**Background**

Machine shops and parts washers get a film of floating oil on their coolant sumps, wash tanks and pits. The oil spoils the liquid, and today it is ladled off by hand. We want a floating oil skimmer head. It rides on the liquid, lets the top layer run over a weir, and passes it through a hose to the customer's own pump and separator beside the tank. We expect to sell 300 a year.

**Goals**

- Follow the liquid level unattended and draw the film in from all sides.
- Work with a positive displacement pump set anywhere from 2 to 7.6 L/min. At full flow, take a layer no deeper than 7 mm.
- Let the user set the weir from level with the surface to 10 mm under it, with one common hand tool and the hose connected.
- Once the hose is off, let the same tool free the oil's passage for washing.
- Cost no more than 150 euros to make, with no more than 3,000 euros of special tooling.

**Constraints**

- Work in liquid 150 mm deep.
- Pass through a round tank opening of 360 mm.
- Weigh no more than 1 kg without hose.
- Accept the customer's half-inch hose, which ends in a barb with a 1/4 NPT male thread.
- Reach the full weir range with 200 g of hose hanging on the head, and stay afloat with 500 g.
- Keep the weir setting when the hose is pushed on with 50 N, cold or hot.
- Take a 20 N knock on the outermost points, in any direction, without bending or losing level.
- Stand water-based coolant, mildly alkaline wash water and mineral oil at up to 60 °C, with no loss of buoyancy in service.

The designer's answer:

**What the water and the hose ask for**

The pump sets the flow, so the weir only has to pass it in a thin layer. Four loads matter:
- the head's own weight plus 200 g of hose, or 500 g at worst;
- a float pushed right under, which lifts with 5.4 N;
- a 20 N knock on a float;
- 50 N along the suction tube as the hose goes on.

**Keeping the surface open to the weir**

1. **Three separate floats around a central cup.** A ring float 320 mm across and 50 mm thick would have the same volume and pass the opening, but it would fence the oil off from the weir. Three balls at 120° leave 83 mm between neighbours, and three points always share the load.

2. **The structure hangs under water.** Straight arms at the waterline would lie in the layer being skimmed. Instead, a hub sits about 78 mm down, and three arms run outward and bend up into the undersides of the floats.

3. **A circular rim of 50.8 mm.** It is 160 mm round. With Q = 1.83 × 0.160 × h^1.5 (metres), 7.6 L/min needs 5.7 mm and 2 L/min needs 2.3 mm. A 30 mm rim would need 8 mm at full flow and miss the target. A 100 mm rim would nearly touch the floats and double the effect of any tilt.

**Enough lift within 1 kg**

4. **Hollow balls of 101.6 mm in 0.6 mm stainless 304.** Each displaces 0.55 L, so the three carry 1.65 kg against a head of 0.83 kg. With 80 mm balls the spare lift would fall below 0.3 kg, short of the 500 g case. Sheet of 1 mm would add about 100 g a float and take the head to 1.1 kg. Foam could take up hot oil unseen, whereas a welded ball can be leak-tested.

5. **Waterline.** The water stands about 4 mm below the floats' seams. Their waterplane is 3 × π × 50.8² = 24,300 mm², so 24 g sinks the head 1 mm, and 200 g of hose sinks it 8 mm.

**Setting the weir with one screw**

6. **The cup stands on a tube that slides in the hub.** Moving the three floats on their threads instead would take ten matched turns on each for 10 mm. A threaded tube would twist the hose. Here one hex key frees the tube, and the hand sets the height.

7. **Tube 16 × 2 mm, 90 mm long.** Its 12 mm bore nearly matches the hose and runs at 1.1 m/s at full flow. The 1/4 NPT barb needs a 13.7 mm thread, which leaves 1.15 mm of wall; a 14 mm tube would leave almost none. The highest working setting puts the cup 53 mm above the hub. Adding 16 mm of hub and 19 mm of drilled port gives 88 mm, so the clamp bears on the full wall at every working height.

8. **Acetal hub, 83 × 16 mm, with a steel bush.** The tube slides in the bush. The hub weighs about 106 g and the bush 35 g, where a hub all of steel would weigh 630 g and break the mass limit. The bore has 0.15 mm of play over 13.4 mm of land, so the released rim rocks 0.15 / 13.4 × 50.8 = 0.6 mm.

9. **M5 clamp screw, threaded in the bush.** At 1.5 N m it presses with about 1.5 / (0.2 × 0.005) = 1500 N. Acetal grows more than steel: with 11 mm of thread in the hub itself, 40 K would open the clamp by 94 × 10⁻⁶ × 40 × 21.6 = 0.08 mm, and after creep I estimate that only 70 N of hold would be left. The 26 mm bush of stainless 303 closes the clamp in steel alone, which grows with the tube and doesn't creep. With an oily friction of 0.1 on both sides of the tube it holds 2 × 0.1 × 1500 = 300 N. A 2 mm lip of the hub above the bush takes the hose's push. The bush is pressed in with 0.08 mm of interference. Over 40 K the acetal grows 94 × 10⁻⁶ × 40 × 26 = 0.10 mm away from it, so in the hot bath the lip above and the screw's shank hold it, with 0.25 mm of play downward. Even if creep has used up the whole press, the 0.10 mm rocks the rim by only 0.10 / 14 × 50.8 = 0.4 mm. The M5x35 screw's head stays 1.5 mm clear of the hub, so its whole force reaches the tube.

**Holding three floats level**

10. **Arms of stock M6 threaded rod, A2-70.** One bend of 87° at 20 mm radius serves, and the stock thread does the rest. A float's centre lies 106 mm from the hub's insert in a straight line, so a 20 N knock on its far side has a lever of up to 157 mm. On the 4.77 mm thread core that gives 20 × 157 / 10.7 = 293 MPa, against a yield of 450 MPa.

11. **Steel inserts and lock nuts.** Each arm is turned until its short leg stands upright, then locked. The insert's head stands 0.3 mm proud of the hub, so the nut jams steel on steel and the acetal, which creeps, carries none of the preload.

12. **Floats seat on the arm tips.** A blind socket in each ball has a flat floor that sets the height without trimming. One float 1 mm off tilts the rim by 0.3 mm.

**Making 300 a year without press tools**

The tooling limit rules out drawing dies and a hub mould.
- **Shells:** spun on one shared mandrel. This asks for one wall thickness, no undercut and a flat lip for an edge weld.
- **Cup:** spun, with a centre hole that locates it; the rim is trimmed on the mandrel so that it is level.
- **Sockets:** turned from bar in one set-up, with an undercut behind the thread.
- **Arms:** rod cut, chamfered and bent in soft dies, with straight threaded ends.
- **Hub:** turned from rod, then drilled radially on the mill with its bush in place.
- **Clamp bush:** turned from bar, and drilled and tapped in the hub, so that the holes line up.
- **Tube:** sawn from stock, with both ends machined.
- **Bought:** three headed M6 heat-set inserts, three ISO 4032 M6 nuts, one ISO 4762 M5x35 screw, and one low 1/4 NPT street elbow for shallow tanks.

**Order of assembly**

1. Weld each socket into its lower shell and chase the thread.
2. Pinch the two lips together and fuse their edges. Leave 5 mm open as a vent and close it cold. Polish, passivate and leak-test.
3. Weld the cup to the tube from inside.
4. Press the clamp bush into the hub from below, before the hub is drilled. Then press the inserts in hot.
5. Run a nut onto each arm, screw the arms in, stand them upright and jam the nuts with 4 N m.
6. Screw the floats home with 2 N m and thread locker.
7. Drop the tube through the hub and fit the clamp screw.

**Check against the brief**

- Follows the level, draws from all sides: met while the rim is level; the whole rim is open.
- Layer of 7 mm at most: met by calculation with a level rim, 5.7 mm at 7.6 L/min. The tilt from a hose led out to one side must be worked out before release: it may lower the rim by no more than 1.3 mm at full flow, and must raise it by less than 2.3 mm at 2 L/min.
- Weir from 0 to 10 mm deep: met. The cup stands 35 to 45 mm above the hub, or 43 to 53 mm with 200 g of hose, within 72.8 mm of travel.
- One tool, passage out for washing: met with a 4 mm hex key; cup and tube lift out together once the hose is unscrewed from the tube, elbow and all.
- Cost and tooling: not costed. Spinning, stock rod and tube, and a turned hub serve them, but quotes for parts, welding, mandrels and dies must be held against the 150 and 3,000 euros before release.
- 150 mm of liquid: missed. The head reaches 123 mm down at its deepest setting, which leaves 27 mm, too little for a straight barb and the hose's bend. For liquid this shallow, a low 1/4 NPT street elbow must come with the head and turn the customer's barb sideways. A half-inch hose is about 19 mm thick, so the elbow may put the hose's middle no more than about 17 mm below the tube. Which elbow does so, and how far the rim tilts with the hose led out to one side, have still to be worked out and tried. The model doesn't have the elbow.
- 360 mm opening: met, 325 mm over the float lips.
- 1 kg: met, 0.83 kg, which leaves 0.17 kg for the small elbow.
- Half-inch hose with a 1/4 NPT barb: met; the tube's parallel 1/4-18 thread takes the barb with sealant.
- Afloat with 500 g: met, with at least 0.32 kg of lift left.
- Setting holds 50 N: met by calculation, about 300 N cold or hot. The screw is tightened cold, because tightening in the bath would scald a hand in seconds at 60 °C.
- 20 N knock: to be tested. The arms hold, but a sideways knock on a float's top twists its arm with 2.65 N m, too close to the nut's estimated grip of 2.7 N m. The arms therefore need thread locker in the inserts and nuts too, which isn't in the model yet, and the inserts' hold in the acetal must be worked out. The thin shell around the socket also needs proving, by a stress sum first; if it yields, the socket's flange must grow.
- Liquids at 60 °C: met by choice of material; stainless 303 and 304 and acetal all stand coolant, mild alkali and mineral oil.
- No loss of buoyancy: to be tested; no bubbles from a float in 60 s in water at 70 °C.

Trade-offs I accept: about 30 N on the far side of a float bends an arm, so the head is carried by its hub. The hose must be light and slack, because its weight shifts the weir.

design.py (build123d, millimetres) builds the pieces and their assembly, and ends with product, the parts list, where each made piece names the folder of its shop programs. Its other words: bodies: what moves as one, the first standing still; joins: how the copies of a body hold; joints: a tree, each at 0 in the pose drawn; after: joints that move first; holds_by: the pair that keeps a setting, or hand, or load; stops: copies that meet at the end of a range; order: each copy with the way it comes from, and how far; show: about six seconds of the product at work; stands: false if it is held, hung or bolted down; comes_out: pulls right out; yearly: how many are made in a year; spec: the ratings, loads, sizes and flows of such a product.

FILE: design.py
"""Floating weir oil skimmer head: three ball floats carry a hub, in which a cup on a suction tube is set for height."""
from math import ceil, radians, sqrt, tan

from build123d import *


# Floats
FLOATS = 3
FLOAT_D = 101.6
SHELL_T = 0.6
SEAM_D, SEAM_R = 106, 1.2  # flat lips, whose edges the weld melts into the round bead
SOCKET_D, SOCKET_L = 10, 15
SPUD_L, SPUD_CHAMFER = 2, 1  # the socket's end under the ball
SOCKET_FLANGE_D, SOCKET_FLANGE_T = 22, 1  # inside the ball, spreads the arm's moment over the thin shell
SOCKET_RELIEF_D, SOCKET_RELIEF_L = 6.3, 4  # DIN 76 undercut, lets the arm's tip seat on the floor
WELD_PLAY = 0.3  # of a spigot in its hole

# Arms, of stock threaded rod DIN 976 M6, A2-70
ARM_D, ARM_PITCH = 6, 1
ARM_REACH = 105  # hub axis to the corner of the bend
ARM_RISE = 42  # corner to tip
ARM_BEND, ARM_BEND_R = 87, 20  # the floats splay a little outward
ARM_IN_HUB, ARM_IN_SOCKET = 16, 13
ARM_CHAMFER = 0.5
NUT_AF, NUT_T, NUT_CHAMFER = 10, 5.2, 0.9  # ISO 4032 M6, jammed on the insert with 4 N m

# Headed heat-set inserts M6, drawn at their hole's size; the knurl is 8.7
INSERT_D, INSERT_L = 8, 12.7
INSERT_HEAD_D, INSERT_HEAD_T = 9.5, 1.3

# Hub
HUB_D, HUB_T, HUB_EDGE_R = 83, 16, 1
TUBE_PLAY = 0.15  # of the stock tube in the bore
HUB_DRILL_L = 19
INSERT_SEAT_D, INSERT_SEAT_L = 10, 1  # the head stands proud, so that the nut doesn't load the plastic
CLAMP_CLEAR_D = 5.5
BUSH_D, BUSH_LIP_T = 26, 2  # steel bush with the clamp's thread; the hub's lip above it takes the hose's push
BUSH_PRESS = 0.08  # interference of the bush in its pocket
LIP_BORE = 17  # clears the tube, which the bush guides
ARM_ANGLES = [90 + i * 360 / FLOATS for i in range(FLOATS)]
CLAMP_ANGLE = 270  # midway between two arms

# Weir
CUP_BORE, CUP_T = 50.8, 1.2
CUP_FLAT_D = 21
TUBE_D, TUBE_L = 16, 90
TUBE_WALL = 2  # bears the clamp screw's tip
PORT_D, PORT_PITCH, PORT_L = 13.7, 25.4 / 18, 14  # 1/4-18 NPSM, for the 1/4 NPT barb of a 1/2 in hose, with sealant
PORT_CORE_D, PORT_DRILL_L = 12.2, 19
SPIGOT_D = 14.4
EDGE_BREAK = 0.3
WATERLINE_LIFT = 45  # brings the rim up to the surface when the head is afloat
RIM_DEPTH = 6  # admits 8 L/min, more than the pump is set to draw

# Clamp screw, ISO 4762 M5x35, tightened to 1.5 N m cold; its grip is all steel, so it also holds in the hot bath
SCREW_D, SCREW_PITCH, SCREW_L, SCREW_CHAMFER = 5, 0.8, 35, 0.5  # shank
SCREW_HEAD_D, SCREW_HEAD_H, SCREW_KEY, SCREW_KEY_L = 8.5, 5, 4, 2.75

DRILL_POINT = 0.3  # height of a 118 degree point, in diameters
CUP_D = CUP_BORE + 2 * CUP_T
TUBE_BORE = TUBE_D - 2 * TUBE_WALL
BUSH_BORE = TUBE_D + TUBE_PLAY
BUSH_L = HUB_T - BUSH_LIP_T
NUT_SEAT = HUB_D / 2 - INSERT_SEAT_L + INSERT_HEAD_T
ARM_START = HUB_D / 2 - ARM_IN_HUB
EQUATOR_Z = SPUD_L + FLOAT_D / 2
DOME_R = FLOAT_D / 2 - SHELL_T
SOCKET_FLANGE_Z = EQUATOR_Z - sqrt(DOME_R**2 - (SOCKET_FLANGE_D / 2)**2)
SOCKET_THREAD_L = ARM_IN_SOCKET - SOCKET_RELIEF_L
CUP_DEPTH = sqrt(CUP_D**2 - CUP_FLAT_D**2) / 2
SHOULDER_Z = TUBE_L - CUP_T
HUB_Z = SHOULDER_Z - HUB_T / 2
ARM_UP = Vector(1, 0, 0).rotate(Axis.Y, -ARM_BEND)
ARM_TIP = Vector(ARM_REACH, 0, 0) + ARM_UP * ARM_RISE
ARM_SETBACK = ARM_BEND_R * tan(radians(ARM_BEND / 2))
ARM_LONG_LEG, ARM_SHORT_LEG = ARM_REACH - ARM_START - ARM_SETBACK, ARM_RISE - ARM_SETBACK
UPWARD = (Align.CENTER, Align.CENTER, Align.MIN)
DOWNWARD = (Align.CENTER, Align.CENTER, Align.MAX)


def bowl_section(d, depth, wall, lip_d=0, inset=0):
    """Half section of a solid bowl under its rim at y = 0, taken so far inside its outer face."""
    with BuildSketch() as section:
        Circle(d / 2 - inset)
        if lip_d:
            with Locations((0, inset - wall)):
                Rectangle(lip_d / 2, d, align=Align.MIN)
            fillet(section.vertices().sort_by_distance((d / 2 - inset, 0))[0], SEAM_R + inset)
        Rectangle(d, depth - inset, align=(Align.MIN, Align.MAX), mode=Mode.INTERSECT)
    return section.sketch


def bowl(d, depth, wall, hole=0, lip_d=0):
    """Spun half ball, open upward; it has a flat bottom if it is less deep than its radius."""
    outside, inside = (bowl_section(d, depth, wall, lip_d, inset) for inset in (0, wall))
    with BuildPart() as shell:
        with BuildSketch(Plane.XZ):
            add(outside)
            add(inside, mode=Mode.SUBTRACT)
        revolve(axis=Axis.Z)
        if hole:
            Hole(hole / 2)
    return shell.part


def rim_plane(angle, radius=HUB_D / 2):
    """Plane at the hub's rim; its normal points at the hub's axis."""
    outward = Vector(1, 0, 0).rotate(Axis.Z, angle)
    return Plane(outward * radius, x_dir=(0, 0, 1), z_dir=-outward)


UPPER_SHELL = dict(d=FLOAT_D, depth=FLOAT_D / 2, wall=SHELL_T, lip_d=SEAM_D)
LOWER_SHELL = dict(UPPER_SHELL, hole=SOCKET_D + WELD_PLAY)
WEIR_CUP = dict(d=CUP_D, depth=CUP_DEPTH, wall=CUP_T, hole=SPIGOT_D + WELD_PLAY)


def make_upper_shell():
    return bowl(**UPPER_SHELL)


def make_lower_shell():
    return bowl(**LOWER_SHELL)


def make_weir_cup():
    return bowl(**WEIR_CUP)


def make_float_socket():
    with BuildPart() as socket:
        Cylinder(SOCKET_FLANGE_D / 2, SOCKET_FLANGE_Z + SOCKET_FLANGE_T, align=UPWARD)
        with Locations((0, 0, EQUATOR_Z)):
            Sphere(DOME_R, mode=Mode.INTERSECT)  # the flange beds in the shell
        Cylinder(SOCKET_D / 2, SOCKET_L, align=UPWARD)
        chamfer(socket.faces().sort_by(Axis.Z)[0].edges(), SPUD_CHAMFER)
        Cylinder(ARM_D / 2, SOCKET_THREAD_L, align=UPWARD, mode=Mode.SUBTRACT)
        with Locations((0, 0, SOCKET_THREAD_L)):
            Cylinder(SOCKET_RELIEF_D / 2, SOCKET_RELIEF_L, align=UPWARD, mode=Mode.SUBTRACT)  # blind, so that the float stays sealed
    return socket.part


def make_arm():
    with BuildPart() as arm:
        with BuildLine():
            FilletPolyline((ARM_START, 0, 0), (ARM_REACH, 0, 0), ARM_TIP, radius=ARM_BEND_R)
        with BuildSketch(Plane.YZ.offset(ARM_START)):
            Circle(ARM_D / 2)
        sweep()
        chamfer(arm.faces().filter_by(GeomType.PLANE).edges(), ARM_CHAMFER)
    return arm.part


def make_hub():
    with BuildPart() as hub:
        Cylinder(HUB_D / 2, HUB_T)
        fillet(hub.edges().filter_by(GeomType.CIRCLE), HUB_EDGE_R)
        Hole(LIP_BORE / 2)
        chamfer(hub.edges(Select.LAST).filter_by(GeomType.CIRCLE), EDGE_BREAK)
        with Locations((0, 0, -HUB_T / 2)):
            Cylinder((BUSH_D - BUSH_PRESS) / 2, BUSH_L, align=UPWARD, mode=Mode.SUBTRACT)  # pocket for the bush, open downward
        with Locations(*[-rim_plane(angle) for angle in ARM_ANGLES]):
            CounterBoreHole(INSERT_D / 2, INSERT_SEAT_D / 2, INSERT_SEAT_L, HUB_DRILL_L)  # the arms stop short of the bore
        with Locations(rim_plane(CLAMP_ANGLE)):
            Cylinder(CLAMP_CLEAR_D / 2, HUB_D / 2, align=UPWARD, mode=Mode.SUBTRACT)
    return hub.part


def make_clamp_bush():
    with BuildPart() as bush:
        with Locations((0, 0, -HUB_T / 2)):
            Cylinder(BUSH_D / 2, BUSH_L, align=UPWARD)
        Hole(BUSH_BORE / 2)
        chamfer(bush.edges().filter_by(GeomType.CIRCLE), EDGE_BREAK)
        with Locations(rim_plane(CLAMP_ANGLE, BUSH_D / 2)):
            Cylinder(SCREW_D / 2, BUSH_D / 2, align=UPWARD, mode=Mode.SUBTRACT)
    return bush.part


def make_suction_tube():
    with BuildPart() as tube:
        Cylinder(TUBE_D / 2, SHOULDER_Z, align=UPWARD)
        Cylinder(SPIGOT_D / 2, TUBE_L, align=UPWARD)  # the shoulder squares the cup
        Hole(TUBE_BORE / 2)
        Cylinder(PORT_CORE_D / 2, PORT_DRILL_L, align=UPWARD, mode=Mode.SUBTRACT)
        Cylinder(PORT_D / 2, PORT_L, align=UPWARD, mode=Mode.SUBTRACT)
        ends = tube.faces().sort_by(Axis.Z)
        chamfer(ends[0].edges() + ends[-1].inner_wires().edges(), EDGE_BREAK)
    return tube.part


def make_insert():
    with BuildPart() as insert:
        Cylinder(INSERT_HEAD_D / 2, INSERT_HEAD_T, align=UPWARD)
        Cylinder(INSERT_D / 2, INSERT_HEAD_T + INSERT_L, align=UPWARD)
        Hole(ARM_D / 2)
    return insert.part


def make_lock_nut():
    with BuildPart() as nut:
        Cylinder(0.6 * NUT_AF, NUT_T, align=UPWARD)
        chamfer(nut.edges().filter_by(GeomType.CIRCLE), NUT_CHAMFER)
        with BuildSketch():
            RegularPolygon(NUT_AF / 2, 6, major_radius=False)
        extrude(amount=NUT_T, mode=Mode.INTERSECT)
        Hole(ARM_D / 2)
    return nut.part


def make_clamp_screw():
    with BuildPart() as screw:
        Cylinder(SCREW_HEAD_D / 2, SCREW_HEAD_H, align=UPWARD)
        Cylinder(SCREW_D / 2, SCREW_L, align=DOWNWARD)
        rims = screw.edges().filter_by(GeomType.CIRCLE).sort_by(Axis.Z)
        chamfer([rims[0], rims[-1]], SCREW_CHAMFER)
        with BuildSketch(Plane.XY.offset(SCREW_HEAD_H)):
            RegularPolygon(SCREW_KEY / 2, 6, major_radius=False)
        extrude(amount=-SCREW_KEY_L, mode=Mode.SUBTRACT)
    return screw.part


if __name__ == "__main__":
    arm, insert, nut, socket = make_arm(), make_insert(), make_lock_nut(), make_float_socket()
    lower, upper = make_lower_shell(), make_upper_shell()
    at_hub, flip = Pos(0, 0, HUB_Z), Rot(180, 0, 0)
    on_arm = Pos(ARM_TIP - ARM_UP * ARM_IN_SOCKET) * Rot(0, 90 - ARM_BEND, 0)
    floats = [at_hub * Rot(0, 0, angle) * on_arm for angle in ARM_ANGLES]
    nut_seats = [at_hub * rim_plane(angle, NUT_SEAT).location for angle in ARM_ANGLES]
    equator = Pos(0, 0, EQUATOR_Z)
    screw_seat = rim_plane(CLAMP_ANGLE, TUBE_D / 2 + SCREW_L).location  # tip on the tube, head clear of the rim
    assembly = Compound(children=[
        at_hub * make_hub(),  # Hub-1
        at_hub * make_clamp_bush(),  # Clamp bush-1
        *[at_hub * Rot(0, 0, angle) * arm for angle in ARM_ANGLES],  # Arm
        *[place * insert for place in nut_seats],  # Insert
        *[place * flip * nut for place in nut_seats],  # Lock nut
        *[place * socket for place in floats],  # Float socket
        *[place * equator * lower for place in floats],  # Lower shell
        *[place * equator * flip * upper for place in floats],  # Upper shell
        Location() * make_suction_tube(),  # Suction tube-1
        Pos(0, 0, SHOULDER_Z + CUP_DEPTH) * make_weir_cup(),  # Weir cup-1
        at_hub * screw_seat * flip * make_clamp_screw(),  # Clamp screw-1
    ])

STAINLESS = "stainless steel 304"
NUMBERS = range(1, FLOATS + 1)
ARM_RIMS = [rim_plane(angle) for angle in ARM_ANGLES]
FLOAT_AXES = [ARM_UP.rotate(Axis.Z, angle) for angle in ARM_ANGLES]
CLAMP_OUT = -rim_plane(CLAMP_ANGLE).z_dir
SCREW_TURNS = ceil((HUB_D - TUBE_D) / 2 / SCREW_PITCH)
ARM_TURNS = ceil((ARM_IN_HUB + NUT_T) / ARM_PITCH)
NUT_TURNS = (ARM_START + ARM_LONG_LEG - NUT_SEAT - NUT_T) // ARM_PITCH  # until it binds in the arm's bend
M6 = {"d": ARM_D, "pitch": ARM_PITCH}

product = {
    "name": "Floating oil skimmer head",
    "yearly": 300,
    "pieces": {
        "Hub": {"folder": "hub", "material": "acetal (POM)", "finish": "#e4e8dc plastic"},
        "Clamp bush": {"folder": "clamp_bush", "material": "stainless steel 303", "finish": "stainless steel", "threads": [
            {"male": False, "d": SCREW_D, "pitch": SCREW_PITCH,
             "from": CLAMP_OUT * BUSH_D / 2, "to": CLAMP_OUT * BUSH_BORE / 2}]},
        "Arm": {"folder": "arm", "material": STAINLESS, "finish": "stainless steel", "threads": [  # the thread also runs round the bend
            {"male": True, **M6, "from": [ARM_START, 0, 0], "to": [ARM_START + ARM_LONG_LEG, 0, 0]},
            {"male": True, **M6, "from": ARM_TIP, "to": ARM_TIP - ARM_UP * ARM_SHORT_LEG}]},
        "Float socket": {"folder": "float_socket", "material": STAINLESS, "finish": "stainless steel", "threads": [
            {"male": False, **M6, "from": [0, 0, 0], "to": [0, 0, SOCKET_THREAD_L]}]},
        "Lower shell": {"folder": "lower_shell", "material": STAINLESS, "finish": "stainless steel"},
        "Upper shell": {"folder": "upper_shell", "material": STAINLESS, "finish": "stainless steel"},
        "Suction tube": {"folder": "suction_tube", "material": STAINLESS, "finish": "stainless steel", "threads": [
            {"male": False, "d": PORT_D, "pitch": PORT_PITCH, "from": [0, 0, 0], "to": [0, 0, PORT_L]}]},
        "Weir cup": {"folder": "weir_cup", "material": STAINLESS, "finish": "stainless steel"},
        "Insert": {"bought": "knurled heat-set insert M6 x 12.7, headed", "material": "stainless steel 303", "finish": "stainless steel", "threads": [
            {"male": False, **M6, "from": [0, 0, 0], "to": [0, 0, INSERT_HEAD_T + INSERT_L]}]},
        "Lock nut": {"bought": "ISO4032 M6", "material": STAINLESS, "finish": "stainless steel"},
        "Clamp screw": {"bought": "ISO4762 M5x35", "material": STAINLESS, "finish": "stainless steel"},
    },
    "bodies": {
        "frame": ["Hub-1", "Clamp bush-1", *[f"Insert-{n}" for n in NUMBERS]], "weir": ["Suction tube-1", "Weir cup-1"], "screw": ["Clamp screw-1"],
        **{f"outrigger {n}": [f"{piece}-{n}" for piece in ("Arm", "Float socket", "Lower shell", "Upper shell")] for n in NUMBERS},
        **{f"nut {n}": [f"Lock nut-{n}"] for n in NUMBERS},
    },
    "joins": [  # the welds are TIG seams; each float must give no bubble in 60 s in water at 70 C
        # round the flange inside the open half, and lightly round the spud to shut the crevice; the thread is chased after
        *[[f"Float socket-{n}", f"Lower shell-{n}", "weld"] for n in NUMBERS],
        # edge weld, the lips centred and pinched between copper rings; its last 5 mm vent the ball and are closed cold
        *[[f"Upper shell-{n}", f"Lower shell-{n}", "weld"] for n in NUMBERS],
        ["Weir cup-1", "Suction tube-1", "weld"],  # from inside the cup, and blended
        # each float is screwed home on the arm's tip with 2 N m, with primer and thread locker
        *[[f"Float socket-{n}", f"Arm-{n}", "glue"] for n in NUMBERS],
        *[[f"Insert-{n}", "Hub-1", "press"] for n in NUMBERS],  # pressed in hot
        ["Clamp bush-1", "Hub-1", "press"],  # drilled and tapped in place
    ],
    "joints": [
        {"name": "clamp", "type": "screw", "on": "frame", "moves": "screw", "at": [0, 0, HUB_Z], "axis": CLAMP_OUT,
         "pitch": SCREW_PITCH, "range": [0, 360 * SCREW_TURNS], "comes_out": True},
        {"name": "height", "type": "turn-slide", "on": "frame", "moves": "weir", "at": [0, 0, HUB_Z], "axis": [0, 0, 1],
         "range": [0, SHOULDER_Z - HUB_T], "after": {"clamp": 360}, "comes_out": True,
         "holds_by": ["Clamp screw-1", "Suction tube-1"]},
        *[{"name": f"level {n}", "type": "screw", "on": "frame", "moves": f"outrigger {n}", "at": [0, 0, HUB_Z], "axis": -rim.z_dir,
           "pitch": ARM_PITCH, "range": [-360, 360 * ARM_TURNS], "after": {f"lock {n}": 720},
           "comes_out": True, "holds_by": [f"Lock nut-{n}", f"Insert-{n}"]} for n, rim in zip(NUMBERS, ARM_RIMS)],
        *[{"name": f"lock {n}", "type": "screw", "on": f"outrigger {n}", "moves": f"nut {n}", "at": [0, 0, HUB_Z], "axis": -rim.z_dir,
           "pitch": ARM_PITCH, "range": [0, 360 * NUT_TURNS]} for n, rim in zip(NUMBERS, ARM_RIMS)],
    ],
    "stops": [
        *[{"joint": f"lock {n}", "at": 0, "between": [f"Lock nut-{n}", f"Insert-{n}"]} for n in NUMBERS],
        {"joint": "clamp", "at": 0, "between": ["Clamp screw-1", "Suction tube-1"]},
        {"joint": "height.slide", "at": 0, "between": ["Weir cup-1", "Hub-1"]},
    ],
    "order": [
        *[{"group": f"float {n}", "steps": [
            {"put": [f"Lower shell-{n}"]},
            {"put": [f"Float socket-{n}"], "from": up, "travel": FLOAT_D / 2 + 5},
            {"put": [f"Upper shell-{n}"], "from": up, "travel": 20}]} for n, up in zip(NUMBERS, FLOAT_AXES)],
        {"group": "weir", "steps": [
            {"put": ["Suction tube-1"]},
            {"put": ["Weir cup-1"], "from": [0, 0, 1], "travel": 20}]},
        *[{"group": f"arm {n}", "steps": [
            {"put": [f"Arm-{n}"]},
            {"put": [f"Lock nut-{n}"], "from": rim.z_dir, "travel": ARM_IN_HUB + NUT_T + 5}]} for n, rim in zip(NUMBERS, ARM_RIMS)],
        {"put": ["Hub-1"]},
        {"put": ["Clamp bush-1"], "from": [0, 0, -1], "travel": BUSH_L + 5},
        *[{"put": [f"Insert-{n}"], "from": -rim.z_dir, "travel": INSERT_L + 5} for n, rim in zip(NUMBERS, ARM_RIMS)],
        *[{"put": [f"@arm {n}"], "from": -rim.z_dir, "travel": ARM_IN_HUB + 5} for n, rim in zip(NUMBERS, ARM_RIMS)],
        *[{"put": [f"@float {n}"], "from": up, "travel": ARM_IN_SOCKET + 5} for n, up in zip(NUMBERS, FLOAT_AXES)],
        {"put": ["@weir"], "from": [0, 0, 1], "travel": TUBE_L + 5},
        {"put": ["Clamp screw-1"], "from": CLAMP_OUT, "travel": SCREW_L + 5},
    ],
    "show": [
        {"move": {"clamp": 720}, "seconds": 1.2},
        {"move": {"height.slide": WATERLINE_LIFT}, "seconds": 2},
        {"move": {"height.slide": WATERLINE_LIFT - RIM_DEPTH}, "seconds": 1.5},
        {"move": {"clamp": 0}, "seconds": 1.3},
    ],
    "floats": True,
    "stands": False,  # neither held nor hung: the water carries it, and ashore it is laid on its three floats
    "spec": {
        "size": [295, 270, 213],
        "grams": 830,
        "mates": [["Suction tube-1", "1/4 NPT"]],  # the barb comes with the hose, and leaves the whole tube free to slide
        # a positive displacement pump sets the flow, 2 to 7.6 L/min; the pressure is the most suction that the head must bear
        "flows": [{"of": "oily water", "bar": 0.1, "in": [0, 0, SHOULDER_Z + CUP_DEPTH - 3], "out": [0, 0, 2], "bore": 12}],
        "loads": [
            {"on": "Suction tube-1", "newtons": 50, "way": [0, 0, 1], "at": [0, 0, 0]},  # the hose is pushed on
            *[{"on": f"Lower shell-{n}", "newtons": 5.4, "way": [0, 0, 1]} for n in NUMBERS],  # a float pushed right under
            *[{"on": "Upper shell-1", "newtons": 20, "way": way} for way in ([0, 0, -1], [1, 0, 0])],  # a knock in handling
        ],
    },
}
